**Kick-off: low-profile AGV chassis**

Our dealers' integrators want a bare, two-way automated guided vehicle chassis that carries their own lift, conveyor or arm. Their customers run small warehouses that already have magnetic guide tape and 134 kHz tags in the floor. Plan for 150 a year at a factory cost below 5,500 euros.

What it has to do:

- Carry 200 kg, with the load's centre of mass within 50 mm of the vehicle's middle. Existing top equipment has four M10 bolts, 350 mm across and 440 mm along, and draws up to 8 A at 24 V.
- Pass under carts: at most 240 mm high, 620 mm wide and 980 mm long. It must turn within a 1.1 m circle and weigh no more than 110 kg.
- Run at 0.8 m/s or more either way, fully laden, and reach that speed within 2 s. Stop within 10 mm of a floor marker.
- Keep driving where the floor dips or rises by 8 mm under it. Floors are otherwise level and dry.
- Work an eight-hour shift on one charge. It charges unattended at a station, or by hand from a plug.
- Slow down for an obstacle 1 m ahead, either way. A touch at either end must stop it before it crushes anyone. People need a stop control on each side, and must see its state from the ends and the sides.
- Keep spilt drinks on the deck away from the electrics.
- Be serviceable by dealers with hand tools. With the top equipment in place, they must be able to change a worn drive wheel, and to push the vehicle when its battery is flat.

We are a sheet-metal and welding shop with small lathes and mills. Tooling for the whole product is capped at 10,000 euros, and we have two welders.

## Design

**1. What the load asks of the wheels**

I size for 310 kg: 200 kg of payload and the full 110 kg allowed for the vehicle. Reaching speed in 2 s takes about 0.5 m/s². With 2% rolling drag, the push is 310 × 0.5 + 0.02 × 310 × 9.81 = 216 N. Two 150 mm drive wheels share it, so each needs 108 × 0.075 = 8.1 N m.

**2. Six wheels, with the driven pair in the middle**

A single steered drive wheel would be simpler to power, but it drives differently each way and doesn't turn about the vehicle's middle. Two independently driven wheels at mid-length, 440 apart, do both. Four castors, 640 along and 400 across, carry body and load.

Six wheels on a rigid frame would leave the drive wheels hanging in a dip. So each drive wheel gets its own sprung arm, a rocker. Hinging the drive wheels and two castors together as a bogie would let grip grow with the load, but its beams would cross the low space that motors and battery need. The price of my choice is a wheel force that doesn't rise with payload.

On an uneven floor two diagonal castors may carry nearly everything: with both drive wheels in dips and the load 50 off centre, about 1.4 kN each, or 143 kg. On that figure I chose castors rated at 150 kg; the check below finds them too weak.

**3. Enough grip at a fixed wheel force**

- **Spring.** Wire 4, outside diameter 28, six working coils: about 31 N/mm. Compressed from 65 to 50 it gives 470 N. It sits 90 from a pivot that is 185 from the axle, so 470 × 90/185 = 229 N reaches the wheel. The unit's own weight brings that to about 310 N.
- **Pivot height.** The pivot is 60 above the floor, so driving force changes the wheel force. At a friction of 0.6 the pair passes 2 × 0.6 × 310/(1 + 0.6 × 60/185) = 311 N toward the front, and about 460 N toward the rear.
- **In a dip of 8.** Each wheel keeps about 250 N, and the pivot is then 68 above the tyre's contact. The weaker direction still gives 2 × 0.6 × 250/(1 + 0.6 × 68/185) = 246 N against the 216 N needed.
- **Travel.** The rocker swings 3.1° each way, which is 10 at the wheel. A rubber buffer ends it downward, the spring guide's shoulder upward.

The arm is 12 mm S235 plate. It turns on an 18 mm hard-chromed C45 pin in two flanged bronze bushes. The pin sits in two 8 mm cheeks, reamed in line after welding because weld distortion would otherwise bind it.

**4. A drive that fits beside the wheel**

A belt drive would shorten the unit across the vehicle, but adds a tension to set. There is room to put the motor in line: it ends 35 from the centre line. A 200 W servo motor gives 0.64 × 25 × 0.92 = 14.7 N m through a 25:1 hub reducer, against 8.1 needed. At 3000 rpm the vehicle does 0.94 m/s. The reducer is good for 33 N m; even on a full hump the tyre slips at about 21 N m, so grip protects it. Its two bearings straddle the wheel's middle.

The wheel slides off outward through a door in the side. An M10 jack screw in each rocker's nose, behind the same door, runs down onto the floor plate and lifts the wheel by 8.7. That frees a braked wheel when the battery is flat. The doorway's flange would half hide the screw's head from a spanner, so it is cut away there over a height of 60.

**5. A frame without tooling**

The cost aim and the tooling cap rule out castings and pressings. The frame is a 5 mm laser-cut floor plate with 30 × 30 × 3 tube above it. The top equipment's bolts go through the deck into threaded bosses in two cross beams. The worst point carries about 700 N, 45 from the rail: at most 32 N m, or about 28 MPa across the boss hole.

The deck is 5 mm stainless 304, because an M8 countersink is 4.5 deep. The 2 mm steel shell comes in two halves with rolled corners, so no press tool is needed. Their seams lie over the wheel doors, where they are shortest.

**6. Seeing the tape, the marker and people**

Steel near a magnetic sensor distorts the field. The floor plate therefore stays 25 from each tape sensor and 35 from the tag reader, the sensor brackets are aluminium, and the reader looks through an acetal plate. One guide bar sits at each end, and a third, lengthwise, finds the stopping marker.

Safety laser scanners at both ends would take much of the cost aim, so I first left them out. Instead, four ultrasonic units watch a near zone of 1.2 m. When it isn't clear, the vehicle may only creep that way at 0.1 m/s. A rubber safety edge then stops it:

- 54 ms of delay takes 5.4.
- Braking at 1.0 m/s², with the drive wheels in dips, takes 5.
- Tripping the contact strip takes 3.

The sum is 13.4, within the edge's 14.5 of crush, but only by 1.1 and on an assumed friction. An aluminium bar behind each edge passes a harder blow to the frame after 2 of give.

Each edge spans the full 560: one of 440, which the straight wall can back, would leave the rounded corners without a contact. Its track stands 53 beyond that wall at each end, so a 12 mm steel block behind it bears on the corner. A hard blow there goes into the shell, and may dent it.

Each side has a sunk panel with a stop button that stays within the body's width. The lights wrap round the corners, so they show from end and side.

**7. Power, leads and spills**

The battery is 24 V, 30 Ah and stands behind the motors. It feeds through an 80 A fuse and a main switch. A contactor cuts drives and payload on any stop, and the spring brakes close. Dock contacts and a hand socket charge through a diode, so neither is live from the battery.

Supply leads to the rear run along the left and most signals along the right, clipped to the wheel guards. Motor leads hang in loose loops for the rockers' travel. The payload socket and branch fuses lie under a hatch with an O-ring.

**Making**

- Laser-cut, many also bent: floor, pedestals, shell, doors, deck, guards, trays, corner blocks. Threads are tapped in jigs.
- Sawn: frame tube, bumper bars and the safety edge's stock aluminium rail.
- Turned: bosses, pivot tubes, pins, spring guides. The arms' bores and the hatch groove are milled.
- Moulded: only the lamp channel, 600 a year; its curved trough justifies the one mould.
- Bought: motors, reducers, wheels, castors, drives, sensors, battery, safety edges.

**Assembly and service**

1. Weld the frame, ream the cheeks, coat.
2. Lower in the rockers; fit shims, pins, keepers and springs.
3. Bolt on castors, reducers, motors and wheel guards.
4. Fit battery tray, terminal rail and floor sensors, then the prewired panels and the battery.
5. Lower the equipped shell over the frame and screw its tabs from below.
6. Fit side panels, drive wheels and doors from outside.
7. Plug in the harness, test the stop circuit, and close deck and hatch, with elastic sealant round the deck and under the heads of its screws, bolts and plugs.

**Check against the brief**

- Payload 200 kg and bolt pattern: the pattern is met, at 350 × 440. The load isn't shown even at rest: the castors are the tightest link, at 143 of 150 kg, with the vehicle's own centre of mass taken as central. Braking adds to that, depending on how high the load stands; to be tested. With both drive wheels jacked up on an uneven floor, a castor may bear about 168 kg: missed there, so the payload must come off first. To be pushed with its equipment on, the vehicle needs castors rated above 168 kg, and for braking under the highest load; they may take more room.
- Top equipment's 8 A: met; the branch is laid out for 10 A. The hatch comes blind, so the integrator must drill and seal it for the lead.
- Size: met at 880 × 560 × 215, over the edges' caps and the deck's thread plugs.
- Turning circle: met; with edges as wide as the body, 2 × √(280² + 440²) = 1043.
- Mass: 90 kg estimated, with up to 10 kg of doubt; to be weighed. For 8 A throughout, the battery's 6.8 kg would become 6.8 × 8 × 292 / 720 = 22, and the vehicle's worst case 115: at least 5 must then come off elsewhere.
- Speed and start: met by the sums above; the friction of 0.6 is to be tested.
- Tape and tags: each has its sensors; stopping within 10 mm is to be tested.
- Dips and humps of 8: met where they slope gently, with 10 of travel; missed for an abrupt step of 8, which the laden castors can't climb. The buyer must say whether such steps occur; they would take larger castors and more grip.
- Eight hours: 720 Wh / 90 W = 8 h, with no margin and without the payload's draw; to be tested. Two scanners at about 5 W each cut that to 720 / 100 = 7.2 h, and 8 A drawn throughout to 720 / (100 + 192) = 2.5 h: missed. The battery must grow to suit the equipment's mean draw, which the buyer must give, within the 110 kg. Motors, rockers and sill box it in, so its place has to be worked out too.
- Both ways of charging: provided.
- Obstacle at 1 m: to be tested; the zone reaches 1.2 m, but the ultrasonic units aren't safety-rated. From full speed the vehicle needs about 0.4 m or more to stop, which the edge alone can't cover: missed. The integrator's risk assessment can't mend this: a safety laser scanner at each end must govern full speed, and its price and place have to be worked out.
- Stop on touch: not shown at creep speed, since 13.4 of 14.5 leaves too little for a lower friction. The creep must be slower: 0.08 m/s would take 4.3 + 3.2 + 3 = 10.5. The edge covers the body's full width: 556 of contact strip and two caps of 2 make 560. To be tested, above all at the strip's ends.
- Stop controls and visible state: met, with one stop button on each side and a lamp round each of the four corners.
- Spills: to be tested. The hatch has its O-ring. The 0.5 gap round the deck and the holes of its screws, bolts and thread plugs would let liquid in, so elastic sealant closes the gap and lies under those heads. It must be renewed whenever they or the deck come off, and the integrator must seal the top equipment's bolts likewise.
- Wheel change and pushing: the door gives access with the load in place, and the cut in its flange lets a ring spanner swing about 60° on the jack screw's head; both to be tried. On an uneven floor, pushing with the full payload on is missed until the castors are stronger.
- Cost and tooling: not costed. Before release, parts and labour must be priced against 5,500 euros and the tooling against 10,000, and the welding hours for 150 a year set against two welders. Cutting and welding stock instead of casting, and keeping to one mould serve them; the scanners work against them.

Two more weak spots remain. Fixed grip makes this a vehicle for level floors: laden, I estimate that it starts over a step of only about 1 mm. And the CAN and RS232 lines rely on their transceivers' own surge protection; the controller board must get suppressors for them.

**Not yet in the model below**

- No release without: scanners, stronger castors, larger battery, surge suppressors, slower creep.

design.py (build123d, millimetres) builds the pieces and their assembly, and ends with product, the parts list, where each made piece names the folder of its shop programs. Its other words: bodies: what moves as one, the first standing still; joins: how the copies of a body hold; joints: a tree, each at 0 in the pose drawn; stops: copies that meet at the end of a range; couples: gears, screws, belts and cables; rolls: how it runs on the floor; springs: their two ends; cables: drawn only; order: each copy with the way it comes from, and how far; show: about six seconds of the product at work; along: threaded on before the wire is fixed; carries: the load of its use; yearly: how many are made in a year; spec: the ratings, loads, sizes and flows of such a product; drives: what moves each axis; tools: tool points with their payload. Part 1 of 4:

FILE: design.py
"""Two-way, tape-guided AGV chassis for 200 kg: x across, y along, the front at -y."""

import math

from build123d import *


LOW = (Align.CENTER, Align.CENTER, Align.MIN)
HIGH = (Align.CENTER, Align.CENTER, Align.MAX)
BOTH = (-1, 1)
UP, DOWN, FORE, AFT, LEFT, RIGHT = (0, 0, 1), (0, 0, -1), (0, -1, 0), (0, 1, 0), (-1, 0, 0), (1, 0, 0)
CLEAR = {2: 2.4, 3: 3.4, 4: 4.5, 5: 5.5, 6: 6.6, 8: 9, 10: 11}  # clearance holes
PITCH = {2: 0.4, 3: 0.5, 4: 0.7, 5: 0.8, 6: 1, 8: 1.25, 10: 1.5}
SINK = {3: 6.8, 4: 9.1, 5: 11.3, 8: 18}  # countersinks for ISO 10642 heads
LEAD_IN = 0.5
SHEET = 2  # shell, panels and brackets
BEND_R = 2

# Shell and deck
WIDTH, LENGTH, HEIGHT = 560, 800, 212
CORNER_R = 55
SKIRT_Z = 28
CORNER_X, CORNER_Y = WIDTH / 2 - CORNER_R, LENGTH / 2 - CORNER_R
DECK_GAP = 0.5
DECK_T = 5
DECK_Z = HEIGHT - DECK_T
RIM_W, RIM_T = 25, 5  # flange under the deck's edge
EDGE_INSET, CORNER_INSET = 11, 12.5
END_SCREW_X, SIDE_SCREW_Y = 106, 180
DIAGONAL = (CORNER_R - CORNER_INSET) * math.cos(math.radians(45))
EDGE_SCREWS = [
    *[(i * (CORNER_X + DIAGONAL), j * (CORNER_Y + DIAGONAL)) for j in BOTH for i in BOTH],
    *[(i * END_SCREW_X, j * (LENGTH / 2 - EDGE_INSET)) for j in BOTH for i in BOTH],
    *[(i * (WIDTH / 2 - EDGE_INSET), j * SIDE_SCREW_Y) for j in (-1, 0, 1) for i in BOTH],
]
PAYLOAD_X, PAYLOAD_YS = 175, (-220, 220)  # four M10 for the top equipment
FIXING_X, FIXING_YS = 154, (-130, 320)  # four M8 that hold the deck to the frame
PAYLOAD_POINTS = [(i * PAYLOAD_X, y) for y in PAYLOAD_YS for i in BOTH]
FIXINGS = [(i * FIXING_X, y) for y in FIXING_YS for i in BOTH]
PLUG_D, PLUG_H, PLUG_L = 16, 3, 16
HATCH_AT, HATCH, HATCH_R = (-138, -2), (120, 110), 3
HATCH_PITCH = (100, 92)
SEAT, SEAT_OPENING, SEAT_T = (144, 134), (108, 98, 30), 3
HATCH_CORD, HATCH_GROOVE, HATCH_LAND = 2, (2.7, 1.5), 1.6  # O-ring, squeezed a quarter; its groove's width and depth; from the seat's opening to the groove
TAB, TAB_T, TAB_HOLE = (26, 40), 5, 6.6  # lugs that hold the shell on the floor plate, whose wide holes let it be centred
TAB_X, TAB_Y = WIDTH / 2 - SHEET - TAB[0] / 2, 185

# End walls
ROW_Z = 182
SONAR_X, SONAR_FLANGE, SONAR_BODY = 144, (59, 30), (45, 23, 20)
SONAR_EYES, SONAR_SCREWS, EYE_D, COLLAR_D = 24, 52, 14, 18
ANTENNA_X, ANTENNA_D, ANTENNA_H, ANTENNA_STUD = 56, 46, 15, (12, 14)
PORT_D, PORT_HOLE, CAP_D, CAP_H = 16, 16.3, 22.5, 10.5
LIGHT_Z, LIGHT_H, LIGHT_LEG = 141, 18, 54  # the slot runs this far past each end of the corner
LENS_T, LENS_R, LENS_GAP = 3, 51.5, 2
CHANNEL_R, CHANNEL_H, CHANNEL_WALL, CHANNEL_DRAFT, CHANNEL_HOLE = 41, 30, 2.4, 1.5, 6
CHANNEL_FACE = CORNER_R - SHEET - 0.1
DOCK_Z, DOCK, DOCK_PITCH, DOCK_SCREWS = 110, (140, 50, 10), 64, (120, 30)
CONTACT_D, CONTACT_H, CONTACT_STUD, CONTACT_HOLE, DOCK_WINDOW = 32, 5, 27, 8.1, 26

# Safety edges
EDGE_Z, EDGE_L, EDGE_OUT = 43, 556, 39  # with its caps, an edge is as wide as the body
EDGE_H, EDGE_NOSE, EDGE_CAP_T, EDGE_CAP_PROUD = 30, 16, 2, 1
TRACK_H, TRACK_D, TRACK_WALL, TRACK_SLOT = 24, 11, 2, 11  # aluminium C under the rubber
EDGE_FOOT = TRACK_WALL + 3.5  # the rubber's foot clears the screw heads
BUMPER_BAR, BUMPER_GAP = (310, 20, 30), 2  # behind the wall; it passes the frame by this gap as the shell is lowered
FRAME_END = LENGTH / 2 - SHEET - BUMPER_BAR[1] - BUMPER_GAP
BUMPER_SCREWS, CLINCH_SCREWS = (-62, 62), (-186, 186)  # the track's screws: into the bar, and beyond its ends into the wall
CORNER_BLOCK, CORNER_SCREWS, CORNER_PLAY = (33, 30, 12), (-264, 264), 0.3  # behind the track's ends: length, depth, thickness; its screws; gap to the shell
EDGE_LEAD_X, EDGE_LEAD_HOLE, TRACK_LEAD_HOLE = 95, 12, 17  # between the tape sensor and the castor's pedestal; the plug passes all three holes
GROMMET = (3.2, 16, 1.5, BUMPER_BAR[1] + SHEET + TRACK_WALL)  # bore, flange, its thickness, shank; slit, to go round the lead, which it sleeves in bar, wall and track
EDGE_PLUG_Z, EDGE_PLUG, EDGE_PLUG_OFF, EDGE_PLUG_BASE = 118, (10, 36), 11, (19, 2)  # upright on the wall, over the lead's hole
LEAD_COIL, LEAD_COIL_Z, LEAD_COIL_TURNS = (69, 24, 15), 65, 2  # the lead's spare length, tied up over the bumper bar: width, height, depth
SWITCH_STRIP_AT, SWITCH_STRIP = 33.5, (5, 10)

# Welded frame
TUBE, TUBE_WALL, TUBE_R = 30, 3, 4.5
FLOOR_T, FLOOR_GAP = 5, 3
FLOOR_Z = SKIRT_Z + FLOOR_T
RAIL_X, RAIL_L = 235, 670
BEAM_L = 2 * RAIL_X - TUBE
BEAM_Z = DECK_Z - TUBE / 2
SILL_Y, UPRIGHT_YS = 225, (-225, -140, 140, 225)
UPRIGHT_L = DECK_Z - TUBE - FLOOR_Z
BOSS_D, BOSS_COLLAR = 18, (22, 4)
PEDESTAL_T, PEDESTAL_R, PEDESTAL_IN = 5, 5, 80
PEDESTAL_TAPS = (-58, 20)
WELL = 72  # the floor plate stays this far from each castor's axis
WHEEL_BAY = ((28, 31), (158, 50), (184, 75))  # steps of the notch for motor, arm and wheel: x, half length
BELLY = (312, 74, 3)  # closes the notches under the motors

# Castors: all four stand under the frame and carry body and load
CASTOR_X, CASTOR_Y, CASTOR_H = 200, 320, 100
CASTOR_D, CASTOR_W, CASTOR_TRAIL, CASTOR_HUB, CASTOR_AXLE = 75, 30, 28, 34, 8
CASTOR_CROWN = 3  # a round tread touches on a narrow patch, and swings easily under load
CASTOR_PLATE, CASTOR_HOLES, CASTOR_T, CASTOR_RACE = 90, 70, 4, (56, 9)
CASTORS = [(i * CASTOR_X, j * CASTOR_Y) for j in BOTH for i in BOTH]
PEDESTAL_Z, PEDESTAL_OUT = CASTOR_H + PEDESTAL_T, FRAME_END - CASTOR_Y  # the pedestals' legs back the bumper bars
STRUT_L = DECK_Z - TUBE - PEDESTAL_Z

# Drive modules
TRACK, WHEEL_D, WHEEL_W, TREAD_T = 440, 150, 45, 8
AXLE_Z = WHEEL_D / 2
WHEEL_X = (TRACK - WHEEL_W) / 2
WHEEL_RIM_D, WHEEL_PCD, WHEEL_SCREWS, WHEEL_CBORE = WHEEL_D - 2 * TREAD_T, 115, 8, (9.5, 16)
RATIO = 25  # 3000 rpm at the motor gives 0.94 m/s
HUB_D, HUB_FLANGE = 96, (128, 8)
HUB_BEARING, HUB_BEARINGS_AT = (60, 78, 10), (18, 46)  # 6812, measured from the arm's face
SPINDLE_PILOT, SPINDLE_FLANGE, SPINDLE_PCD, SPINDLE_SCREWS = (80, 20), (110, 8), 96, 4
MOTOR_SQUARE, MOTOR_SPIGOT, MOTOR_PCD, MOTOR_SHAFT, MOTOR_KEY = 60, 50, 70, (14, 30), 5  # 60-frame servo flange
MOTOR_FLANGE_T, MOTOR_L, BRAKE_L, ENCODER_L = 7, 68, 32, 25
MOTOR_PLUGS = (75, 112)  # power and brake, encoder: behind the flange
ARM_X, ARM_T = 174, 12
SPINDLE_X = ARM_X + ARM_T / 2
MOTOR_X = SPINDLE_X - SPINDLE_PILOT[1]

# Rockers
# On each side a sprung arm carries the drive wheel, and presses it on the floor with 310 N at any load: 240 N in a dip of 10, 390 N on a hump of 10.
# The arm is long and its pivot low, so that driving and braking change that force by less than a quarter.
PIVOT_Y, PIVOT_Z, ROCK = 185, 60, 3.1
PIN_D, PIN_PLAY, PIN_L, PIN_CHAMFER, PIN_PROUD, PIN_SLOT = 18, 0.05, 75, 1, 7, (3.3, 4)
BUSH_OD, BUSH_L, BUSH_FLANGE = 24, 22, (30, 3)
CHEEK_T, CHEEK_GAP, CHEEK_FORE, CHEEK_TOP = 8, 50, 30, 22  # the outer cheek lies against an upright
CHEEK_AFT, CHEEK_TOE = SILL_Y - TUBE / 2 - PIVOT_Y, (100, 20)  # from the sill forward, as a rib beside the spring's boss; reach and height of its toe
CHEEK_OUT = RAIL_X - TUBE / 2
PIVOT_X = CHEEK_OUT - CHEEK_T - CHEEK_GAP / 2
PIVOT_TUBE_D, PIVOT_SPIGOT, PIVOT_END_PLAY = 35, 30, 0.4
SHIM_D, SHIM_T = 25, 1  # DIN 988 at each bush; chosen from 0.5 to 1.5 to suit the welded gap, for an end play of 0.2 to 0.5
PIVOT_TUBE_L = CHEEK_GAP - PIVOT_END_PLAY - 2 * (BUSH_FLANGE[1] + SHIM_T)
KEEPER, KEEPER_SCREWS = (21, 40, 3), (18, 24)  # its screws: ahead of the pin, apart
SLOT_PLAY = 0.3
BUFFER_D, BUFFER_H, BUFFER_STUD = 20, 20, 10
BUFFER_TOP = FLOOR_Z + BUFFER_H
NOSE_BUFFER, NOSE_GAP = (200, -92), 15
ARM_LOW, ARM_TOP, ARM_EYE = 44, 100, 46
JACK_X, JACK_L, JACK_GAP, JACK_LUG = 235, 60, 20, (82, 24, 12)  # run down onto the floor plate, the screw lifts its drive wheel clear; its head seats before the rocker meets its stop
JACK_Y, JACK_LUG_Z = NOSE_BUFFER[1], BUFFER_TOP + NOSE_GAP

# Wheel springs, halfway along each arm: 31 N/mm, 470 N as fitted
SPRING_X, SPRING_Y = 196, 95
SPRING_D, SPRING_WIRE, SPRING_COILS, SPRING_FREE, SPRING_L = 28, 4, 6, 65, 50
SPRING_LUG_T, SPRING_LUG_HOLE, SPRING_TENON = 12, 16, 22
SPRING_Z = PIVOT_Z + SPRING_LUG_T / 2
SPRING_BOSS_L, SPRING_SCREW_L = 18, 90  # the screw catches while the spring is still free, and draws it down
GUIDE_Z = SKIRT_Z + SPRING_BOSS_L
GUIDE_D, GUIDE_SHANK, GUIDE_BORE, GUIDE_FLANGE_T, GUIDE_GAP = 19, 13, 8.5, 4, 5.4  # the lug rises by this gap, to the guide's shoulder
GUIDE_L = SPRING_Z + SPRING_L + GUIDE_FLANGE_T - GUIDE_Z

# Wheel guards, the doors in front of them, and a sunk control panel on each side
GUARD_XS, GUARD_Y, GUARD_LOW, GUARD_FLANGE, GUARD_NOTCH, GUARD_SCREW_Y = (184, WIDTH / 2 - SHEET - FLOOR_GAP), 113, 40, 22, (231, 92), 60
GUARD_TOP = DECK_Z - TUBE
SPANNER_Z, SPANNER_H = 110, 60  # the flanges are cut away here, in front of the jack screw's head
DOOR_TOP, DOOR_SCREW_Y, DOOR_SCREW_ZS, SIDE_GAP = 166, GUARD_Y - 14, (52, 154), 1.5
CONTROLS, CONTROLS_SCREWS, CONTROL_PITCH, STOP_HOLE = (100, 126, 28), (72, 90), 35, 22.3
CONTROLS_X, CONTROLS_Y, CONTROLS_Z = RAIL_X + TUBE / 2, sum(UPRIGHT_YS[2:]) / 2, FLOOR_Z + UPRIGHT_L / 2
CLIP_D, CLIP_W, CLIP_T, CLIP_REACH = 16, 12, 1.2, 18
LOOM_X, CLIP_Y = 174, 92
LOOM_Z = GUARD_TOP - SHEET - CLIP_T - CLIP_D / 2

# Floor sensors
BAR_Y, BAR, BAR_SCREWS, BAR_SCREW_Z = 360, (150, 17, 36), 110, 26
BARS = [((0, -BAR_Y), 0), ((0, BAR_Y), 180)]  # front and rear guidance
BRACKET, BRACKET_SCREWS = (230, 22, 32), (216, 11)
READER_Y, READER, READER_SCREWS = -125, (80, 80, 26), (66, 66)
PARKING_X, PARKING_BAR, PARKING_SCREWS = 95, (17, 100, 36), 84
BAR_CLEAR, READER_CLEAR = 25, 35  # no steel comes nearer
WINDOW_XS, WINDOW_L = (-READER[0] / 2 - READER_CLEAR, PARKING_X + PARKING_BAR[0] / 2 + BAR_CLEAR), READER[1] + 2 * READER_CLEAR
WINDOW_AT, WINDOW_W = (sum(WINDOW_XS) / 2, READER_Y), WINDOW_XS[1] - WINDOW_XS[0]
SENSOR_PLATE, SENSOR_PLATE_SCREWS = (WINDOW_W + 34, WINDOW_L + 12, 5), (WINDOW_W + 16, 90)
GLAND = (9, 8)

# Battery
BATTERY_Y, BATTERY = 135, (240, 130, 140)
BATTERY_Z = FLOOR_Z + SHEET
TRAY_L, TRAY_W, TRAY_H, TRAY_SCREWS = 296, 132, 25, (280, 90)  # it passes between the rockers' pins, and lies clear of the cheeks' welds
STRAP_W, STRAP_SPAN = 40, 244
PAD, PAD_PITCH, PAD_SQUEEZE = (30, 36, 6), 196, 2  # self-adhesive foam on the battery, under the strap's corners
STRAP_H = BATTERY[2] + PAD[2] - PAD_SQUEEZE
BATTERY_PLUG_X, BATTERY_PLUG, BATTERY_POLES = 24, (15, 32, 16), 116  # the data socket lies between the poles

# Power panel over the motors
PILLAR_L, PLATE_T = 90, 6  # aluminium plate: it holds the threads and spreads the drives' heat
PANEL_Z = FLOOR_Z + PILLAR_L
PANEL_TOP = PANEL_Z + PLATE_T
PANEL_W, PANEL_YS = 316, (-202, 62)
PILLARS = [(i * 150, y) for y in (-192, 45) for i in BOTH]
DRIVE_X, DRIVE_Y, DRIVE, DRIVE_SCREWS = 72, -138, (110, 85, 35), (120, 60)
RESISTOR_X, RESISTOR_Y, RESISTOR, RESISTOR_SCREWS = 30, -52, (50, 28, 26), 60  # x from its drive's middle
SOCKET_AT, SOCKET, SOCKET_SCREWS = (-120, -36), (30, 20, 46), 40
CONTACTOR_AT, CONTACTOR, CONTACTOR_SCREWS = (22, 3), (44, 44, 50), 54
FUSE_AT, FUSE, FUSE_SCREWS = (100, 42), (56, 22, 22), 66
EAR_PLATE = 4  # thickness of the lugs of bought boxes
BOARD_T, STANDOFF_L = 1.6, 8
POWER_BOARD_AT, POWER_BOARD, POWER_BOARD_SCREWS = (-76, 21), (120, 76), (110, 66)  # its fuses lie under the hatch
POWER_PORTS = {
    "from contactor": (42, -27), "to contactor": (42, -9), "plus": (42, 9), "minus": (42, 27),
    "payload": (-2, -26), "left drive": (-2, -15), "right drive": (-2, -4), "charge": (-2, 8), "logic": (-2, 19),
}
BRANCH_FUSES = {name: (-36, POWER_PORTS[name][1]) for name in ("payload", "left drive", "right drive", "charge", "logic")}

# Controller shelf on the front pedestals
SHELF_Y, SHELF = -305, (300, 100)
SHELF_TOP = PEDESTAL_Z + PLATE_T
SHELF_SCREWS = [(i * (CASTOR_X + PEDESTAL_TAPS[0]), -CASTOR_Y + j * PEDESTAL_TAPS[1]) for j in BOTH for i in BOTH]
CONTROLLER, CONTROLLER_SCREWS, CONTROLLER_PROPS = (170, 90), (160, 80), 60
CONTROLLER_PORTS = {
    "left lamp": (-66, -38), "left sonar": (-46, -38), "service": (0, -38), "guide": (24, -38), "right sonar": (46, -38), "right lamp": (66, -38),
    "payload": (-62, 38), "left drive": (-38, 38), "reader": (-20, 38), "battery": (-7, 38), "parking": (6, 38), "right drive": (24, 38), "loom": (55.5, 36),
    "left radio": (-78, 0), "right radio": (78, 0),
}
RADIO_X, RADIO, RADIO_SCREWS = 115, (40, 60, 22), 70

# Terminal rail between the rear castors
DIN_Y, DIN_L, DIN_SCREWS = 288, 232, 220
END_STOP, END_STOPS = (6, 46, 30), 203
DIN_W, DIN_H = 35, 7.5  # TS35 top-hat rail
RAIL_DEPTH, ROW_PITCH, RAIL_PLUG = 80, 11, (7, 8)
ON_RAIL = {  # x, width, height, pitch of the poles, and from the front row to the rear the keyed plug of each cable, with its poles
    "diode": (-89, 18, 66, 8, [{"board": 2}, {"contactor": 2}, {}]),
    "charge": (-61.5, 36, 66, 8, [{"coil": 4}, {"diode": 2, "socket": 2}, {"dock plus": 1, "dock minus": 1}]),
    "converter": (-25.5, 35, 58, 5, [{"strip": 4}]),
    "terminals": (22.5, 60, 45, 2.5, [{"loom": 24}, {"logic": 2, "power button": 2, "coil": 4, "safety": 8}, {"converter": 4, "guide": 4, "zones": 6},
                                      {"left lamp": 4, "left sonar": 6, "right sonar": 6, "right lamp": 4}]),
    "safety": (75.5, 45, 100, 3.5, [{"left stop": 4, "coil": 4, "front edge": 2}, {"strip": 8, "release": 4}, {"zones": 6, "right stop": 4, "reset": 2}, {"pilot": 2, "rear edge": 2}]),
}


# ---------------------------------------------------------------- sketches that several pieces share


def grid(pitch, at=(0, 0)):
    return [(at[0] + i * pitch[0] / 2, at[1] + j * pitch[1] / 2) for j in BOTH for i in BOTH]


def pair(pitch, at=(0, 0), along_y=False):
    return [(at[0], at[1] + i * pitch / 2) if along_y else (at[0] + i * pitch / 2, at[1]) for i in BOTH]


def circle_of(pcd, count, start=0):
    return [(pcd / 2 * math.cos(a), pcd / 2 * math.sin(a)) for a in (math.radians(start + k * 360 / count) for k in range(count))]


def turned(points, at, angle):
    c, s = math.cos(math.radians(angle)), math.sin(math.radians(angle))
    return [(at[0] + c * x - s * y, at[1] + s * x + c * y) for x, y in points]


def mirrored(upper):
    return upper + [(u, -v) for u, v in reversed(upper)]


def bent_section(middle_line, t=SHEET, r=BEND_R):
    with BuildSketch() as section:
        with BuildLine():
            FilletPolyline(*middle_line, radius=r + t / 2)
        trace(line_width=t)
    return section.sketch


def corner_band(r_in, r_out, leg):
    """A band round a corner whose centre is the origin, with a straight leg along each wall."""
    middle = (r_in + r_out) / 2
    return bent_section([(middle, -leg), (middle, middle), (-leg, middle)], r_out - r_in, r_in)


def half_section(*points):
    """Radius and height round one side of a turned piece."""
    with BuildSketch(Plane.XZ) as section:
        Polygon(*points, align=None)
    return section.sketch


def plan_outline(inset):
    with BuildSketch() as outline:
        RectangleRounded(WIDTH - 2 * inset, LENGTH - 2 * inset, CORNER_R - inset)
    return outline.sketch


def ring(outer, inner, height, z=0):
    with BuildPart() as part:
        with BuildSketch(Plane.XY.offset(z)):
            Circle(outer / 2)
            Circle(inner / 2, mode=Mode.SUBTRACT)
        extrude(amount=height)
    return part.part


# ---------------------------------------------------------------- welded frame

BUFFERS = pair(2 * NOSE_BUFFER[0], (0, NOSE_BUFFER[1]))
SPRINGS = pair(2 * SPRING_X, (0, SPRING_Y))
TABS = grid((2 * TAB_X, 2 * TAB_Y))
BRACKET_HOLES = [p for at, angle in BARS for p in turned(pair(BRACKET_SCREWS[0], (0, BAR[1] / 2 + BRACKET_SCREWS[1])), at, angle)]
SENSOR_PLATE_HOLES = grid(SENSOR_PLATE_SCREWS, WINDOW_AT)
TRAY_HOLES = grid(TRAY_SCREWS, (0, BATTERY_Y))
STRAP_HOLES = pair(TRAY_SCREWS[0], (0, BATTERY_Y))
DIN_HOLES = pair(DIN_SCREWS, (0, DIN_Y))
FLOOR_TAPS = BRACKET_HOLES + SENSOR_PLATE_HOLES + TRAY_HOLES + STRAP_HOLES + DIN_HOLES + PILLARS


def make_floor_plate():
    """Cut well back from every floor sensor: a notch at each end, and one window for the reader and the parking bar."""
    side = WIDTH / 2 - SHEET - FLOOR_GAP
    (motor_x, motor_y), (bay_x, bay_y), (wheel_x, wheel_y) = WHEEL_BAY
    well_x, well_y = CASTOR_X - WELL, CASTOR_Y - WELL
    notch_x, notch_y = BAR[0] / 2 + BAR_CLEAR, BAR_Y - BAR[1] / 2 - BAR_CLEAR
    quarter = [(motor_x, motor_y), (bay_x, motor_y), (bay_x, bay_y), (wheel_x, bay_y), (wheel_x, wheel_y), (side, wheel_y),
               (side, well_y), (well_x, well_y), (well_x, FRAME_END), (notch_x, FRAME_END), (notch_x, notch_y)]
    half = quarter + [(-x, y) for x, y in reversed(quarter)]
    with BuildPart() as plate:
        with BuildSketch() as outline:
            Polygon(*half, *[(-x, -y) for x, y in half], align=None)
            fillet(outline.vertices(), 5)
            with Locations(WINDOW_AT):
                RectangleRounded(WINDOW_W, WINDOW_L, 12, mode=Mode.SUBTRACT)
        extrude(amount=FLOOR_T)
        for d, places in ((6, BUFFERS), (BOSS_D, SPRINGS), (TAB_HOLE, TABS), (5, FLOOR_TAPS)):
            with Locations(*places):
                Hole(d / 2)
    return plate.part


def make_belly_plate():
    with BuildPart() as plate:
        with BuildSketch():
            RectangleRounded(BELLY[0], BELLY[1], 5)
        extrude(amount=BELLY[2])
    return plate.part


GUARD_TAPS = pair(2 * GUARD_SCREW_Y)
CONTROLS_TAPS = pair(CONTROLS_SCREWS[1], (0, CONTROLS_Y - CONTROLS_SCREWS[0] / 2 - UPRIGHT_YS[2]))


def frame_tube(length, bosses_at=None, taps=()):
    with BuildPart() as tube:
        with BuildSketch(Plane.YZ):
            RectangleRounded(TUBE, TUBE, TUBE_R)
            RectangleRounded(TUBE - 2 * TUBE_WALL, TUBE - 2 * TUBE_WALL, TUBE_R - TUBE_WALL, mode=Mode.SUBTRACT)
        extrude(amount=length / 2, both=True)
        if bosses_at:
            with Locations(*pair(2 * bosses_at)):
                Hole(BOSS_D / 2)
        if taps:
            with Locations(*[(x, y, TUBE / 2) for x, y in taps]):
                Cylinder(5 / 2, TUBE_WALL, align=HIGH, mode=Mode.SUBTRACT)
    return tube.part


def make_rail():
    return frame_tube(RAIL_L, taps=GUARD_TAPS)


def make_sill():
    return frame_tube(BEAM_L)


def make_upright():
    return frame_tube(UPRIGHT_L)


def make_panel_upright():
    return frame_tube(UPRIGHT_L, taps=CONTROLS_TAPS)


def make_strut():
    return frame_tube(STRUT_L)


def make_payload_beam():
    return frame_tube(BEAM_L, PAYLOAD_X)


def make_deck_beam():
    return frame_tube(BEAM_L, FIXING_X)


def boss_outline(length):
    r, (collar, t) = BOSS_D / 2 - 0.1, BOSS_COLLAR
    return [(collar / 2, -t), (collar / 2, 0), (r, 0), (r, length - LEAD_IN), (r - LEAD_IN, length)]


def boss(thread, length=TUBE):
    with BuildPart() as part:
        revolve(half_section((0, -BOSS_COLLAR[1]), *boss_outline(length), (0, length)), Axis.Z)
        with Locations((0, 0, length)):
            CounterSinkHole(thread / 2, thread / 2 + LEAD_IN, length + BOSS_COLLAR[1], 90)
    return part.part


def make_payload_boss():
    return boss(10)


def make_deck_boss():
    return boss(8)


def make_spring_boss():
    return boss(8, SPRING_BOSS_L)


PEDESTAL_HOLES = [p for j in BOTH for p in ((PEDESTAL_TAPS[0], j * PEDESTAL_TAPS[1]), (j * PEDESTAL_TAPS[1], PEDESTAL_TAPS[0]))]


def make_pedestal():
    """The castor's seat, with a leg down each of its two inner sides."""
    bend = PEDESTAL_R + PEDESTAL_T - PEDESTAL_IN
    start, leg = bend + PEDESTAL_T, PEDESTAL_T / 2 - PEDESTAL_IN
    section = bent_section([(leg, FLOOR_Z - CASTOR_H), (leg, PEDESTAL_T / 2), (start, PEDESTAL_T / 2)], PEDESTAL_T, PEDESTAL_R)
    with BuildPart() as pedestal:
        with BuildSketch() as top:
            Polygon((start, start), (PEDESTAL_OUT, start), (PEDESTAL_OUT, PEDESTAL_OUT), (start, PEDESTAL_OUT), align=None)
            fillet(top.vertices().sort_by(Axis((0, 0, 0), (1, 1, 0)))[-1], 10)
        extrude(amount=PEDESTAL_T)
        extrude(Plane.XZ.offset(-start) * section, amount=PEDESTAL_OUT - start, dir=(0, 1, 0))
        extrude(Plane.YZ.offset(start) * section, amount=PEDESTAL_OUT - start, dir=(1, 0, 0))
        with GridLocations(CASTOR_HOLES, CASTOR_HOLES, 2, 2):
            Hole(CLEAR[8] / 2)
        with Locations(*PEDESTAL_HOLES):
            Hole(4 / 2)
    return pedestal.part


# ---------------------------------------------------------------- shell and deck

SONAR_HOLES = [p for i in BOTH for p in pair(SONAR_SCREWS, (i * SONAR_X, ROW_Z))]
DOCK_HOLES = grid(DOCK_SCREWS, (0, DOCK_Z))
BUMPER_HOLES, CLINCH_HOLES = [(x, EDGE_Z) for x in BUMPER_SCREWS], [(x, EDGE_Z) for x in CLINCH_SCREWS]
CLINCH = {4: (5.4, 7.9), 5: (6.4, 8.7)}  # self-clinching nuts: hole and body


def shell_half(round_holes):
    """The end wall lies at -y; the two seams, over the wheel doors at y = 0, are welded and ground flush."""
    x, y = (WIDTH - SHEET) / 2, (LENGTH - SHEET) / 2
    wall = Plane.XZ.offset(LENGTH / 2)
    with BuildPart() as half:
        plan = bent_section([(-x, 0), (-x, -y), (x, -y), (x, 0)], SHEET, CORNER_R - SHEET)
        extrude(Plane.XY.offset(SKIRT_Z) * plan, amount=HEIGHT - SKIRT_Z, dir=(0, 0, 1))
        slot = corner_band(CORNER_R - 2 * SHEET, CORNER_R + SHEET, LIGHT_LEG)
        for i, angle in ((-1, 180), (1, 270)):
            extrude(Location((i * CORNER_X, -CORNER_Y, LIGHT_Z), angle) * slot, amount=LIGHT_H / 2, both=True, mode=Mode.SUBTRACT)
        with BuildSketch(Plane.YZ):  # for the wheel doors
            with Locations((0, DOOR_TOP + SIDE_GAP)):
                RectangleRounded(2 * (GUARD_Y + SIDE_GAP), HEIGHT, 4 + SIDE_GAP, align=(Align.CENTER, Align.MAX))
        extrude(amount=WIDTH, both=True, mode=Mode.SUBTRACT)
        with BuildSketch(Plane.YZ):  # for a control panel
            with Locations((-CONTROLS_Y, CONTROLS_Z)):
                RectangleRounded(CONTROLS[0] + 2 * SIDE_GAP, CONTROLS[1] + 2 * SIDE_GAP, 4)
        extrude(amount=-WIDTH, mode=Mode.SUBTRACT)
        with BuildSketch(wall):
            with Locations(*pair(2 * SONAR_X, (0, ROW_Z))):
                RectangleRounded(SONAR_BODY[0] + 0.6, SONAR_BODY[1] + 0.6, 2)
            with Locations(*SONAR_HOLES):
                Circle(2 / 2)
            with Locations(*BUMPER_HOLES):
                Circle(CLEAR[5] / 2)
            with Locations(*CLINCH_HOLES):
                Circle(CLINCH[5][0] / 2)
            with Locations((0, ROW_Z)):
                Circle(PORT_HOLE / 2)
            for d, places in round_holes:
                with Locations(*places):
                    Circle(d / 2)
        extrude(amount=-SHEET, mode=Mode.SUBTRACT)
    return half.part


def make_front_shell():
    return shell_half([(ANTENNA_STUD[0] + 0.3, pair(2 * ANTENNA_X, (0, ROW_Z))), (EDGE_LEAD_HOLE, [(EDGE_LEAD_X, EDGE_Z)])])


def make_rear_shell():
    return shell_half([(DOCK_WINDOW, pair(DOCK_PITCH, (0, DOCK_Z))), (CLINCH[4][0], DOCK_HOLES), (EDGE_LEAD_HOLE, [(-EDGE_LEAD_X, EDGE_Z)])])


SIDE_SCREWS = [(x, y) for x, y in EDGE_SCREWS if x > CORNER_X]
RIM_STRIP_Y, RIM_STRIP_SCREWS = LENGTH / 2 - SHEET - RIM_W, pair(2 * END_SCREW_X, (0, SHEET + RIM_W - EDGE_INSET))


def make_rim_flange():
    """One side of the ledge under the deck, with its two corners; the pieces nest on the plate."""
    with BuildPart() as rim:
        extrude(plan_outline(SHEET + 0.1), amount=RIM_T)
        extrude(plan_outline(SHEET + RIM_W), amount=RIM_T, mode=Mode.SUBTRACT)
        split(bisect_by=Plane.YZ.offset(CORNER_X))
        with Locations(*SIDE_SCREWS):
            Hole(5 / 2)
    return rim.part


def make_rim_strip():
    with BuildPart() as strip:
        Box(2 * CORNER_X - 1, RIM_W - 0.1, RIM_T, align=(Align.CENTER, Align.MIN, Align.MIN))
        with Locations(*RIM_STRIP_SCREWS):
            Hole(5 / 2)
    return strip.part


DOOR_HOLES = [(j * DOOR_SCREW_Y, z) for z in DOOR_SCREW_ZS for j in BOTH]


def make_wheel_door():  # the wheel comes out through it
    with BuildPart() as door:
        with BuildSketch():
            with Locations((0, (SKIRT_Z + DOOR_TOP) / 2)):
                RectangleRounded(2 * GUARD_Y, DOOR_TOP - SKIRT_Z, 4)
        extrude(amount=SHEET)
        with Locations(*DOOR_HOLES):
            Hole(CLEAR[5] / 2)
    return door.part


def make_control_panel():
    """A tray on two uprights, which sinks the buttons within the vehicle's width"""
    width, height, depth = CONTROLS
    flat = (width - 2 * (BEND_R + SHEET), height - 2 * (BEND_R + SHEET))
    with BuildPart() as panel:
        for plane, span, length in ((Plane.XZ, width, flat[1]), (Plane.YZ, height, flat[0])):
            u, t = (span - SHEET) / 2, SHEET / 2
            extrude(plane * bent_section([(-u, depth), (-u, t), (u, t), (u, depth)]), amount=length / 2, both=True)
        for d, places in ((STOP_HOLE, pair(2 * CONTROL_PITCH, along_y=True)), (PORT_HOLE, [(0, 0)]), (CLEAR[5], grid(CONTROLS_SCREWS))):
            with Locations(*places):
                Hole(d / 2)
    return panel.part


def make_shell_tab():
    with BuildPart() as tab:
        with BuildSketch() as outline:
            Rectangle(*TAB)
            fillet(outline.vertices().group_by(Axis.X)[0], 6)
        extrude(amount=TAB_T)
        Hole(5 / 2)
    return tab.part


def make_deck():
    with BuildPart() as deck:
        extrude(plan_outline(SHEET + DECK_GAP), amount=DECK_T)
        with BuildSketch():
            with Locations(HATCH_AT):
                RectangleRounded(HATCH[0] + 2 * DECK_GAP, HATCH[1] + 2 * DECK_GAP, HATCH_R + DECK_GAP)
        extrude(amount=DECK_T, mode=Mode.SUBTRACT)
        with Locations(*PAYLOAD_POINTS):
            Hole(CLEAR[10] / 2)
        for size, places in ((5, EDGE_SCREWS), (8, FIXINGS)):
            with Locations(*[(x, y, DECK_T) for x, y in places]):
                CounterSinkHole(CLEAR[size] / 2, SINK[size] / 2, DECK_T, 90)
    return deck.part


def round_opening(offset):
    """An outline at this distance round the seat's opening."""
    with BuildSketch() as outline:
        RectangleRounded(SEAT_OPENING[0] + 2 * offset, SEAT_OPENING[1] + 2 * offset, SEAT_OPENING[2] + offset)
    return outline.sketch


def make_hatch():
    """It bears on its seat metal to metal, flush with the deck; the O-ring runs between the screws and the opening."""
    with BuildPart() as hatch:
        with BuildSketch():
            RectangleRounded(*HATCH, HATCH_R)
        extrude(amount=DECK_T)
        with BuildSketch():
            add(round_opening(HATCH_LAND + HATCH_GROOVE[0]))
            add(round_opening(HATCH_LAND), mode=Mode.SUBTRACT)
        extrude(amount=HATCH_GROOVE[1], mode=Mode.SUBTRACT)
        with Locations(*[(x, y, DECK_T) for x, y in grid(HATCH_PITCH)]):
            CounterSinkHole(CLEAR[3] / 2, SINK[3] / 2, DECK_T, 90)
    return hatch.part


def make_hatch_seat():
    with BuildPart() as seat:
        with BuildSketch():
            RectangleRounded(*SEAT, 8)
            RectangleRounded(*SEAT_OPENING, mode=Mode.SUBTRACT)
        extrude(amount=SEAT_T)
        with Locations(*grid(HATCH_PITCH)):
            Hole(3 / 2)
    return seat.part


def make_lens():
    with BuildPart() as lens:
        extrude(corner_band(LENS_R, LENS_R + LENS_T, LIGHT_LEG - LENS_GAP), amount=LIGHT_H / 2 - 0.3, both=True)
    return lens.part


def round_corner(r_in, r_out, half_height, leg, rounded=0):
    """A band with drafted edges; half_height holds at r_out, and the edges of its inner face may be rounded."""
    inner = half_height - (r_out - r_in) * math.tan(math.radians(CHANNEL_DRAFT))
    section = half_section(*mirrored([(r_in, inner), (r_out, half_height)]))
    with BuildPart() as band:
        revolve(section, Axis.Z, 90)
        extrude(section, amount=leg, dir=FORE)
        extrude(Rot(0, 0, 90) * section, amount=leg, dir=LEFT)
        if rounded:
            fillet([e for e in band.edges() if abs(abs(e.center().Z) - inner) < 1e-3 or abs(e.length - 2 * inner) < 1e-3 and min(e.center().X, e.center().Y) < -1], rounded)
    return band.part


def channel_hollow():
    with BuildPart() as hollow:
        add(round_corner(LENS_R - 0.1, CHANNEL_FACE, LIGHT_H / 2 + 0.1, LIGHT_LEG - LENS_GAP + 0.4))
        add(round_corner(CHANNEL_R + CHANNEL_WALL, CHANNEL_FACE, LIGHT_H / 2 - 1.5, LIGHT_LEG - 4, 1))
    return hollow.part


def make_lamp_channel():
    """A trough for the LED strip, with a seat for the lens and a flange that is bonded behind the shell's slot."""
    with BuildPart() as channel:
        add(round_corner(CHANNEL_R, CHANNEL_FACE, LIGHT_H / 2 - 1.5 + CHANNEL_WALL, LIGHT_LEG - 4 + CHANNEL_WALL, 3))
        add(round_corner(CHANNEL_FACE - 3, CHANNEL_FACE, CHANNEL_H / 2, LIGHT_LEG + 6))
        add(channel_hollow(), mode=Mode.SUBTRACT)
        with BuildSketch(Plane(origin=(0, 0, 0), z_dir=(1, 1, 0))):  # for the strip's lead
            Circle(CHANNEL_HOLE / 2)
        extrude(amount=LENS_R - 4, mode=Mode.SUBTRACT)
    return channel.part


def make_dock_insulator():
    with BuildPart() as block:
        with BuildSketch():
            RectangleRounded(DOCK[0], DOCK[1], 8)
        extrude(amount=DOCK[2])
        with Locations(*pair(DOCK_PITCH)):
            Hole(CONTACT_HOLE / 2)
        with Locations(*[(x, y, DOCK[2]) for x, y in grid(DOCK_SCREWS)]):
            CounterSinkHole(CLEAR[4] / 2, SINK[4] / 2, DOCK[2], 90)
    return block.part


def make_dock_contact():
    r = CONTACT_D / 2
    with BuildPart() as contact:
        revolve(half_section((0, -CONTACT_STUD), (3.2, -CONTACT_STUD), (4, 0.8 - CONTACT_STUD), (4, 0), (r, 0), (r, CONTACT_H - 1.5), (r - 1.5, CONTACT_H), (0, CONTACT_H)), Axis.Z)
    return contact.part


# ---------------------------------------------------------------- safety edge: x along it, y out from the wall, z up


def track_section():
    h, lip, slot = TRACK_H / 2, TRACK_D - TRACK_WALL, TRACK_SLOT / 2
    with BuildSketch() as section:
        Polygon(*mirrored([(0, h), (TRACK_D, h), (TRACK_D, slot), (lip, slot), (lip, h - TRACK_WALL), (TRACK_WALL, h - TRACK_WALL)]), align=None)
        fillet(section.vertices(), 0.5)
    return section.sketch


def edge_outline(proud=0):
    with BuildSketch() as outline:
        Polygon(*mirrored([(0, EDGE_H / 2 + proud), (TRACK_D + 5, EDGE_H / 2 + proud), (EDGE_OUT + proud, EDGE_NOSE / 2 + proud)]), align=None)
        fillet(outline.vertices().group_by(Axis.X)[-1], 4 + proud)
        fillet(outline.vertices().filter_by_position(Axis.X, TRACK_D, TRACK_D + 6), 30)
    return outline.sketch


def edge_section():
    """Skirts that hide the track, a foot that slides in it, a crush chamber and a chamber for the switch."""
    h, lip, slot, play = TRACK_H / 2, TRACK_D - TRACK_WALL, TRACK_SLOT / 2, 0.2
    with BuildSketch() as section:
        add(edge_outline())
        Polygon(*mirrored([(0, h + play), (TRACK_D, h + play), (TRACK_D, slot - play), (lip, slot - play), (lip, h - TRACK_WALL - play), (EDGE_FOOT, h - TRACK_WALL - play)]), align=None, mode=Mode.SUBTRACT)
        Polygon(*mirrored([(TRACK_D + 3, h), (TRACK_D + 5, h), (SWITCH_STRIP_AT - 5, EDGE_NOSE / 2 + 0.5)]), align=None, mode=Mode.SUBTRACT)
        with Locations((TRACK_D - 1.25, 0)):
            Circle(2, mode=Mode.SUBTRACT)
        with Locations((SWITCH_STRIP_AT, 0)):
            Rectangle(SWITCH_STRIP[0] + play, SWITCH_STRIP[1] + play, mode=Mode.SUBTRACT)
    return section.sketch


def make_edge_track():
    with BuildPart() as track:
        extrude(Plane.YZ * track_section(), amount=EDGE_L / 2, both=True)
        with BuildSketch(Plane.XZ):
            with Locations(*[(x, 0) for x in BUMPER_SCREWS + CLINCH_SCREWS + CORNER_SCREWS]):
                Circle(CLEAR[5] / 2)
            with Locations((-EDGE_LEAD_X, 0)):
                Circle(TRACK_LEAD_HOLE / 2)
        extrude(amount=-TRACK_WALL, mode=Mode.SUBTRACT)
    return track.part


def make_corner_block():
    """Backs one end of the track on the shell's rounded corner; alike on both faces, so it serves left and right."""
    length, depth, t = CORNER_BLOCK
    with BuildPart() as block:
        with BuildSketch():
            with Locations((EDGE_L / 2, 0)):
                Rectangle(length, depth, align=Align.MAX)
            with Locations((CORNER_X, -CORNER_R)):
                Circle(CORNER_R + CORNER_PLAY, mode=Mode.SUBTRACT)
        extrude(amount=t / 2, both=True)
        with BuildSketch(Plane.XZ):
            with Locations((CORNER_SCREWS[1], 0)):
                Circle(5 / 2)
        extrude(amount=depth, mode=Mode.SUBTRACT)
    return block.part


def make_bumper_bar():
    """Spans the pedestals' legs and takes a blow on the edge into the frame; aluminium, since the tape sensor lies close behind it"""
    with BuildPart() as bar:
        Box(*BUMPER_BAR)
        with BuildSketch(Plane.XZ):
            with Locations(*[(x, 0) for x in BUMPER_SCREWS]):
                Circle(5 / 2)
            with Locations((-EDGE_LEAD_X, 0)):
                Circle(EDGE_LEAD_HOLE / 2)
        extrude(amount=BUMPER_BAR[1] / 2, both=True, mode=Mode.SUBTRACT)
    return bar.part


def make_edge_rubber():
    with BuildPart() as rubber:
        extrude(Plane.YZ * edge_section(), amount=EDGE_L / 2, both=True)
        with BuildSketch(Plane.XZ):  # for the lead, which is drawn along under the foot as the rubber slides in
            with Locations((-EDGE_LEAD_X, 0)):
                Circle(6 / 2)
        extrude(amount=-SWITCH_STRIP_AT, mode=Mode.SUBTRACT)
    return rubber.part


def make_edge_cap():
    with BuildPart() as cap:
        extrude(edge_outline(EDGE_CAP_PROUD), amount=EDGE_CAP_T, dir=(0, 0, 1))
    return cap.part


# ---------------------------------------------------------------- rockers and wheel guards

SPINDLE_HOLES = circle_of(SPINDLE_PCD, SPINDLE_SCREWS, 45)  # all above the floor plate, where a driver reaches them


def arm_outline():
    """x aft from the drive axle, y up from it; with the hole for the pivot tube and the slot for the spring's lug."""
    nose, notch, lug_top = JACK_Y - JACK_LUG[1] / 2, JACK_Y + JACK_LUG[1] / 2, JACK_LUG_Z + JACK_LUG[2]
    under = [(nose, lug_top), (notch, lug_top), (notch, JACK_LUG_Z), (0, JACK_LUG_Z), (0, ARM_LOW), (PIVOT_Y, ARM_LOW)]
    over = [(PIVOT_Y, 2 * PIVOT_Z - ARM_LOW), (0, ARM_TOP), (nose, ARM_TOP)]
    pivot = (PIVOT_Y, PIVOT_Z - AXLE_Z)
    with BuildSketch() as outline:
        Polygon(*[(y, z - AXLE_Z) for y, z in under + over], align=None)
        Circle(SPINDLE_FLANGE[0] / 2)
        with Locations(pivot):
            Circle(ARM_EYE / 2)
        fillet([v for v in outline.vertices() if notch + 1 < v.X < PIVOT_Y], 5)
        with Locations(pivot):
            Circle((PIVOT_SPIGOT + SLOT_PLAY) / 2, mode=Mode.SUBTRACT)
        with Locations((SPRING_Y, pivot[1])):
            Rectangle(SPRING_TENON + SLOT_PLAY, SPRING_LUG_T + SLOT_PLAY, mode=Mode.SUBTRACT)
    return outline.sketch


def make_rocker_arm():
    """Alike on both faces, so it serves left and right."""
    with BuildPart() as arm:
        extrude(arm_outline(), amount=ARM_T, dir=UP)
        with Locations(Plane.XY.offset(ARM_T), Plane(origin=(0, 0, 0), z_dir=DOWN)):
            CounterSinkHole(SPINDLE_PILOT[0] / 2, SPINDLE_PILOT[0] / 2 + LEAD_IN, ARM_T, 90)
        with Locations(*SPINDLE_HOLES):
            Hole(CLEAR[6] / 2)
    return arm.part


PIVOT_SHOULDER = PIVOT_X + PIVOT_TUBE_L / 2 - SPINDLE_X


def pivot_tube_outline():
    r, spigot = PIVOT_TUBE_D / 2, PIVOT_SPIGOT / 2
    return [(r, 0), (r, PIVOT_SHOULDER), (spigot, PIVOT_SHOULDER), (spigot, PIVOT_TUBE_L - LEAD_IN), (spigot - LEAD_IN, PIVOT_TUBE_L)]


def make_pivot_tube():
    """z from its outer end inward; the shoulder stops on the arm."""
    with BuildPart() as tube:
        revolve(half_section((0, 0), *pivot_tube_outline(), (0, PIVOT_TUBE_L)), Axis.Z)
        with Locations(Plane.XY.offset(PIVOT_TUBE_L), Plane(origin=(0, 0, 0), z_dir=DOWN)):
            CounterSinkHole(BUSH_OD / 2, BUSH_OD / 2 + LEAD_IN, PIVOT_TUBE_L, 90)
    return tube.part


def make_spring_lug():
    """About the spring's axis, x outward; its tenon goes through the arm."""
    shoulder = SPINDLE_X - SPRING_X
    with BuildPart() as lug:
        with BuildSketch():
            Circle(SPRING_D / 2)
            Rectangle(-shoulder, SPRING_D, align=(Align.MAX, Align.CENTER))
            Rectangle(ARM_T - shoulder, SPRING_TENON, align=(Align.MAX, Align.CENTER))
        extrude(amount=SPRING_LUG_T)
        Hole(SPRING_LUG_HOLE / 2)
    return lug.part


def make_wheel_spring():
    return ring(SPRING_D, SPRING_D - 2 * SPRING_WIRE, SPRING_L)


def guide_outline():
    shank, body, flange = GUIDE_SHANK / 2, GUIDE_D / 2, SPRING_D / 2
    shoulder, seat = SPRING_Z + GUIDE_GAP - GUIDE_Z, GUIDE_L - GUIDE_FLANGE_T
    return [(shank - 0.3, 0), (shank, 0.3), (shank, shoulder), (body - 0.3, shoulder), (body, shoulder + 0.3), (body, seat), (flange, seat), (flange, GUIDE_L)]


def make_spring_guide():
    """Its shank stands on the boss, its flange holds the spring down, and its shoulder ends the wheel's rise."""
    with BuildPart() as guide:
        revolve(half_section((0, 0), *guide_outline(), (0, GUIDE_L)), Axis.Z)
        Hole(GUIDE_BORE / 2)
    return guide.part


def make_jack_lug():
    """About the jack screw, x outward; it lies in the notch of the arm's nose."""
    length, width, t = JACK_LUG
    with BuildPart() as lug:
        with BuildSketch() as outline:
            with Locations((ARM_X - ARM_T / 2 - JACK_X, 0)):
                Rectangle(length, width, align=(Align.MIN, Align.CENTER))
            fillet(outline.vertices().group_by(Axis.X)[-1], 8)
        extrude(amount=t)
        Hole(10 / 2)
    return lug.part


KEEPER_HOLES = pair(KEEPER_SCREWS[1], (-KEEPER_SCREWS[0], 0), along_y=True)


def make_pivot_cheek():
    """About the pin, x aft, y up. Each pair is reamed in line in the welded frame."""
    foot, (reach, toe) = FLOOR_Z - PIVOT_Z, CHEEK_TOE
    with BuildPart() as cheek:
        with BuildSketch() as outline:
            Polygon((-reach, foot), (CHEEK_AFT, foot), (CHEEK_AFT, CHEEK_TOP), (-CHEEK_FORE, CHEEK_TOP), (-reach, foot + toe), align=None)
            fillet([v for v in outline.vertices() if v.Y > foot + 1], 8)
        extrude(amount=CHEEK_T)
        with Locations(Plane.XY.offset(CHEEK_T), Plane(origin=(0, 0, 0), z_dir=DOWN)):
            CounterSinkHole(PIN_D / 2, PIN_D / 2 + LEAD_IN, CHEEK_T, 90)
        with Locations(*KEEPER_HOLES):
            Hole(5 / 2)
    return cheek.part


PIN_SLOT_Z = PIN_L - PIN_PROUD + KEEPER[2] / 2

def make_pivot_pin():
    """The keeper in its slot holds it lengthwise and against turning."""
    with BuildPart() as pin:
        Cylinder((PIN_D - PIN_PLAY) / 2, PIN_L, align=LOW)
        chamfer(pin.edges().filter_by(GeomType.CIRCLE), PIN_CHAMFER)
        with Locations((PIN_SLOT[1] - PIN_D / 2, 0, PIN_SLOT_Z)):
            Box(PIN_D, PIN_D, PIN_SLOT[0], align=(Align.MAX, Align.CENTER, Align.CENTER), mode=Mode.SUBTRACT)
    return pin.part


def make_pin_keeper():
    with BuildPart() as keeper:
        with BuildSketch():
            with Locations((PIN_SLOT[1] - PIN_D / 2, 0)):
                RectangleRounded(KEEPER[0], KEEPER[1], 3, align=(Align.MAX, Align.CENTER))
        extrude(amount=KEEPER[2])
        with Locations(*KEEPER_HOLES):
            Hole(CLEAR[5] / 2)
    return keeper.part


CLIP_HOLES = pair(2 * CLIP_Y, (LOOM_X + CLIP_REACH, 0), along_y=True)
GUARD_HOLES = pair(2 * GUARD_SCREW_Y, (RAIL_X, 0), along_y=True)


def make_wheel_guard():
    """An arch under the rail that keeps the tyre's dirt off the electrics; its flanges carry the door."""
    (inner, outer), bend, leg, top = GUARD_XS, BEND_R + SHEET, GUARD_Y - SHEET / 2, GUARD_TOP - SHEET / 2
    with BuildPart() as guard:
        extrude(Plane.YZ.offset(inner) * bent_section([(-leg, GUARD_LOW), (-leg, top), (leg, top), (leg, GUARD_LOW)]), amount=outer - bend - inner, dir=RIGHT)
        for j in BOTH:
            flange = bent_section([(outer - 2 * bend, j * leg), (outer - SHEET / 2, j * leg), (outer - SHEET / 2, j * (GUARD_Y - GUARD_FLANGE))])
            extrude(Plane.XY.offset(GUARD_LOW) * flange, amount=DOOR_TOP - GUARD_LOW, dir=UP)
        with BuildSketch(Plane.XZ):  # clears the pivot
            with Locations(GUARD_NOTCH):
                RectangleRounded(HEIGHT, HEIGHT, 6, align=Align.MAX)
        extrude(amount=2 * GUARD_Y, both=True, mode=Mode.SUBTRACT)
        for d, places in ((CLEAR[5], GUARD_HOLES), (CLINCH[5][0], CLIP_HOLES)):
            with Locations(*[(x, y, GUARD_TOP) for x, y in places]):
                Cylinder(d / 2, SHEET, align=HIGH, mode=Mode.SUBTRACT)
        with BuildSketch(Plane.YZ.offset(outer)):
            with Locations((0, SPANNER_Z)):
                Rectangle(2 * (GUARD_Y - bend), SPANNER_H)
            with Locations(*DOOR_HOLES):
                Circle(CLINCH[5][0] / 2)
        extrude(amount=-SHEET, mode=Mode.SUBTRACT)
    return guard.part


# ---------------------------------------------------------------- brackets and panels


def make_bar_bracket():
    """Aluminium, so as not to shunt the tape's field; slots set the sensor's height."""
    width, foot, height = BRACKET
    with BuildPart() as bracket:
        extrude(Plane.YZ * bent_section([(foot, SHEET / 2), (SHEET / 2, SHEET / 2), (SHEET / 2, height)]), amount=width / 2, both=True)
        with Locations(*pair(BRACKET_SCREWS[0], (0, BRACKET_SCREWS[1]))):
            Hole(CLEAR[5] / 2)
        with BuildSketch(Plane.XZ):
            with Locations(*pair(BAR_SCREWS, (0, BAR_SCREW_Z - FLOOR_T))):
                SlotOverall(10, CLEAR[4], rotation=90)
        extrude(amount=-SHEET, mode=Mode.SUBTRACT)
    return bracket.part


def hat_section(span, height, foot):
    leg, t = (span + SHEET) / 2, SHEET / 2
    return bent_section([(-span / 2 - foot, t), (-leg, t), (-leg, height + t), (leg, height + t), (leg, t), (span / 2 + foot, t)])


READER_HOLES = grid(READER_SCREWS, (0, READER_Y))
PARKING_HOLES = pair(PARKING_SCREWS, (PARKING_X, READER_Y), along_y=True)


def make_sensor_plate():
    """Plastic, under the floor's window: it shuts out dirt, and the reader and the parking bar look through it."""
    with BuildPart() as plate:
        with BuildSketch():
            with Locations(WINDOW_AT):
                RectangleRounded(SENSOR_PLATE[0], SENSOR_PLATE[1], 10)
        extrude(amount=SENSOR_PLATE[2])
        for size, places in ((5, SENSOR_PLATE_HOLES), (4, READER_HOLES + PARKING_HOLES)):
            with Locations(*[Plane((x, y, 0), z_dir=DOWN) for x, y in places]):
                CounterSinkHole(CLEAR[size] / 2, SINK[size] / 2, SENSOR_PLATE[2], 90)
    return plate.part


def make_battery_tray():
    y, t = (TRAY_W + SHEET) / 2, SHEET / 2
    with BuildPart() as tray:
        extrude(Plane.YZ * bent_section([(-y, TRAY_H), (-y, t), (y, t), (y, TRAY_H)]), amount=TRAY_L / 2, both=True)
        with Locations(*grid(TRAY_SCREWS), *pair(TRAY_SCREWS[0])):
            Hole(CLEAR[5] / 2)
    return tray.part


def make_battery_strap():
    with BuildPart() as strap:
        extrude(Plane.XZ * hat_section(STRAP_SPAN, STRAP_H, (TRAY_L - STRAP_SPAN) / 2), amount=STRAP_W / 2, both=True)
        with Locations(*pair(TRAY_SCREWS[0])):
            Hole(CLEAR[5] / 2)
    return strap.part


def make_battery_pad():
    with BuildPart() as pad:
        with BuildSketch():
            RectangleRounded(PAD[0], PAD[1], 4)
        extrude(amount=PAD[2])
    return pad.part


DRIVES = pair(2 * DRIVE_X, (0, DRIVE_Y))
RESISTORS = [(x + RESISTOR_X, RESISTOR_Y) for x, _ in DRIVES]
PANEL_M4 = [*(p for at in DRIVES for p in grid(DRIVE_SCREWS, at)), *(p for at in RESISTORS for p in pair(RESISTOR_SCREWS, at)),
            *pair(SOCKET_SCREWS, SOCKET_AT), *pair(CONTACTOR_SCREWS, CONTACTOR_AT, True), *pair(FUSE_SCREWS, FUSE_AT)]
POWER_BOARD_HOLES = grid(POWER_BOARD_SCREWS, POWER_BOARD_AT)


def make_power_panel():
    with BuildPart() as panel:
        with BuildSketch():
            with Locations((0, sum(PANEL_YS) / 2)):
                RectangleRounded(PANEL_W, PANEL_YS[1] - PANEL_YS[0], 6)
        extrude(amount=PLATE_T)
        for d, places in ((CLEAR[5], PILLARS), (4, PANEL_M4), (3, POWER_BOARD_HOLES)):
            with Locations(*places):
                Hole(d / 2)
    return panel.part


CONTROLLER_HOLES = grid(CONTROLLER_SCREWS) + pair(CONTROLLER_PROPS, along_y=True)
RADIOS = pair(2 * RADIO_X)
RADIO_HOLES = [p for at in RADIOS for p in pair(RADIO_SCREWS, at, True)]


def make_controller_shelf():
    with BuildPart() as shelf:
        with BuildSketch():
            RectangleRounded(*SHELF, 4)
        extrude(amount=PLATE_T)
        for d, places in ((CLEAR[4], [(x, y - SHELF_Y) for x, y in SHELF_SCREWS]), (4, RADIO_HOLES), (3, CONTROLLER_HOLES)):
            with Locations(*places):
                Hole(d / 2)
    return shelf.part


def bare_board(size, holes, pegs=()):
    with BuildPart() as board:
        with BuildSketch():
            Rectangle(*size)
        extrude(amount=BOARD_T)
        with Locations(*holes):
            Hole(3.2 / 2)
        if pegs:
            with Locations(*pegs):
                Hole(2.4 / 2)
    return board.part


def make_power_board():
    return bare_board(POWER_BOARD, grid(POWER_BOARD_SCREWS), list(BRANCH_FUSES.values()))


def make_controller_board():
    return bare_board(CONTROLLER, CONTROLLER_HOLES)


# ---------------------------------------------------------------- bought: fasteners

KEY = {3: 2.5, 4: 3, 5: 4, 6: 5, 8: 6, 10: 8}
SMALL_KEY = {3: 2, 4: 2.5, 5: 3, 6: 4, 8: 5}
CAP_HEAD = {4: 7, 5: 8.5, 6: 10, 8: 13, 10: 16}
BUTTON_HEAD = {5: 9.5}
PAN_HEAD = {2: (4, 1.6), 3: (5.6, 2.4)}
NUT = {8: (13, 6.8, 9.2)}  # across flats, height, height with the nylon ring


def screw(head, d, length, key, top):
    """head: its half outline from the shank to the top. key: hexagon across flats, or none for a cross recess."""
    with BuildPart() as part:
        revolve(half_section((0, -length), (0.4 * d, -length), (d / 2, 0.1 * d - length), *head, (0, top)), Axis.Z)
        with BuildSketch(Plane.XY.offset(top)):
            if key:
                RegularPolygon(key / 2, 6, major_radius=False)
            else:
                Rectangle(d, 0.25 * d)
                Rectangle(0.25 * d, d)
        extrude(amount=-0.4 * d, mode=Mode.SUBTRACT)
    return part.part


def cap_screw(d, length):
    r = CAP_HEAD[d] / 2
    return screw([(d / 2, 0), (r, 0), (r, 0.9 * d), (0.9 * r, d)], d, length, KEY[d], d)


def button_screw(d, length):
    r, k = BUTTON_HEAD[d] / 2, 0.55 * d
    return screw([(d / 2, 0), (r, 0), (r, 0.15 * k), (0.9 * r, 0.4 * k), (0.7 * r, 0.75 * k), (0.46 * r, k)], d, length, SMALL_KEY[d], k)


def sunk_screw(d, length):
    return screw([(d / 2, -0.62 * d), (1.12 * d, 0)], d, length, SMALL_KEY[d], 0)


def pan_screw(d, length):
    r, k = PAN_HEAD[d][0] / 2, PAN_HEAD[d][1]
    return screw([(d / 2, 0), (r, 0), (r, 0.45 * k), (0.85 * r, 0.8 * k), (0.58 * r, k)], d, length, None, k)


def make_payload_plug():
    r = PLUG_D / 2
    return screw([(5, 0), (r, 0), (r, PLUG_H - 0.5), (r - 0.5, PLUG_H)], 10, PLUG_L, 5, PLUG_H)


def make_jack_screw():
    with BuildPart() as bolt:
        Cylinder(10 / 2, JACK_L, align=HIGH)
        chamfer(bolt.edges().group_by(Axis.Z)[0], 0.6)
        with BuildSketch():
            RegularPolygon(16 / 2, 6, major_radius=False)
        extrude(amount=6.4)
    return bolt.part


def hex_nut(d, flats, height, collar=0):
    with BuildPart() as nut:
        with BuildSketch():
            RegularPolygon(flats / 2, 6, major_radius=False)
        extrude(amount=height)
        if collar:
            Cylinder(0.46 * flats, collar, align=LOW)
        Hole(d / 2)
    return nut.part


def clinch_nut(d):
    hole, body = CLINCH[d]
    with BuildPart() as nut:
        revolve(half_section((d / 2, -0.9), (hole / 2, -0.9), (hole / 2, 0), (body / 2, 0), (body / 2, 2), (d / 2, 2)), Axis.Z)
    return nut.part
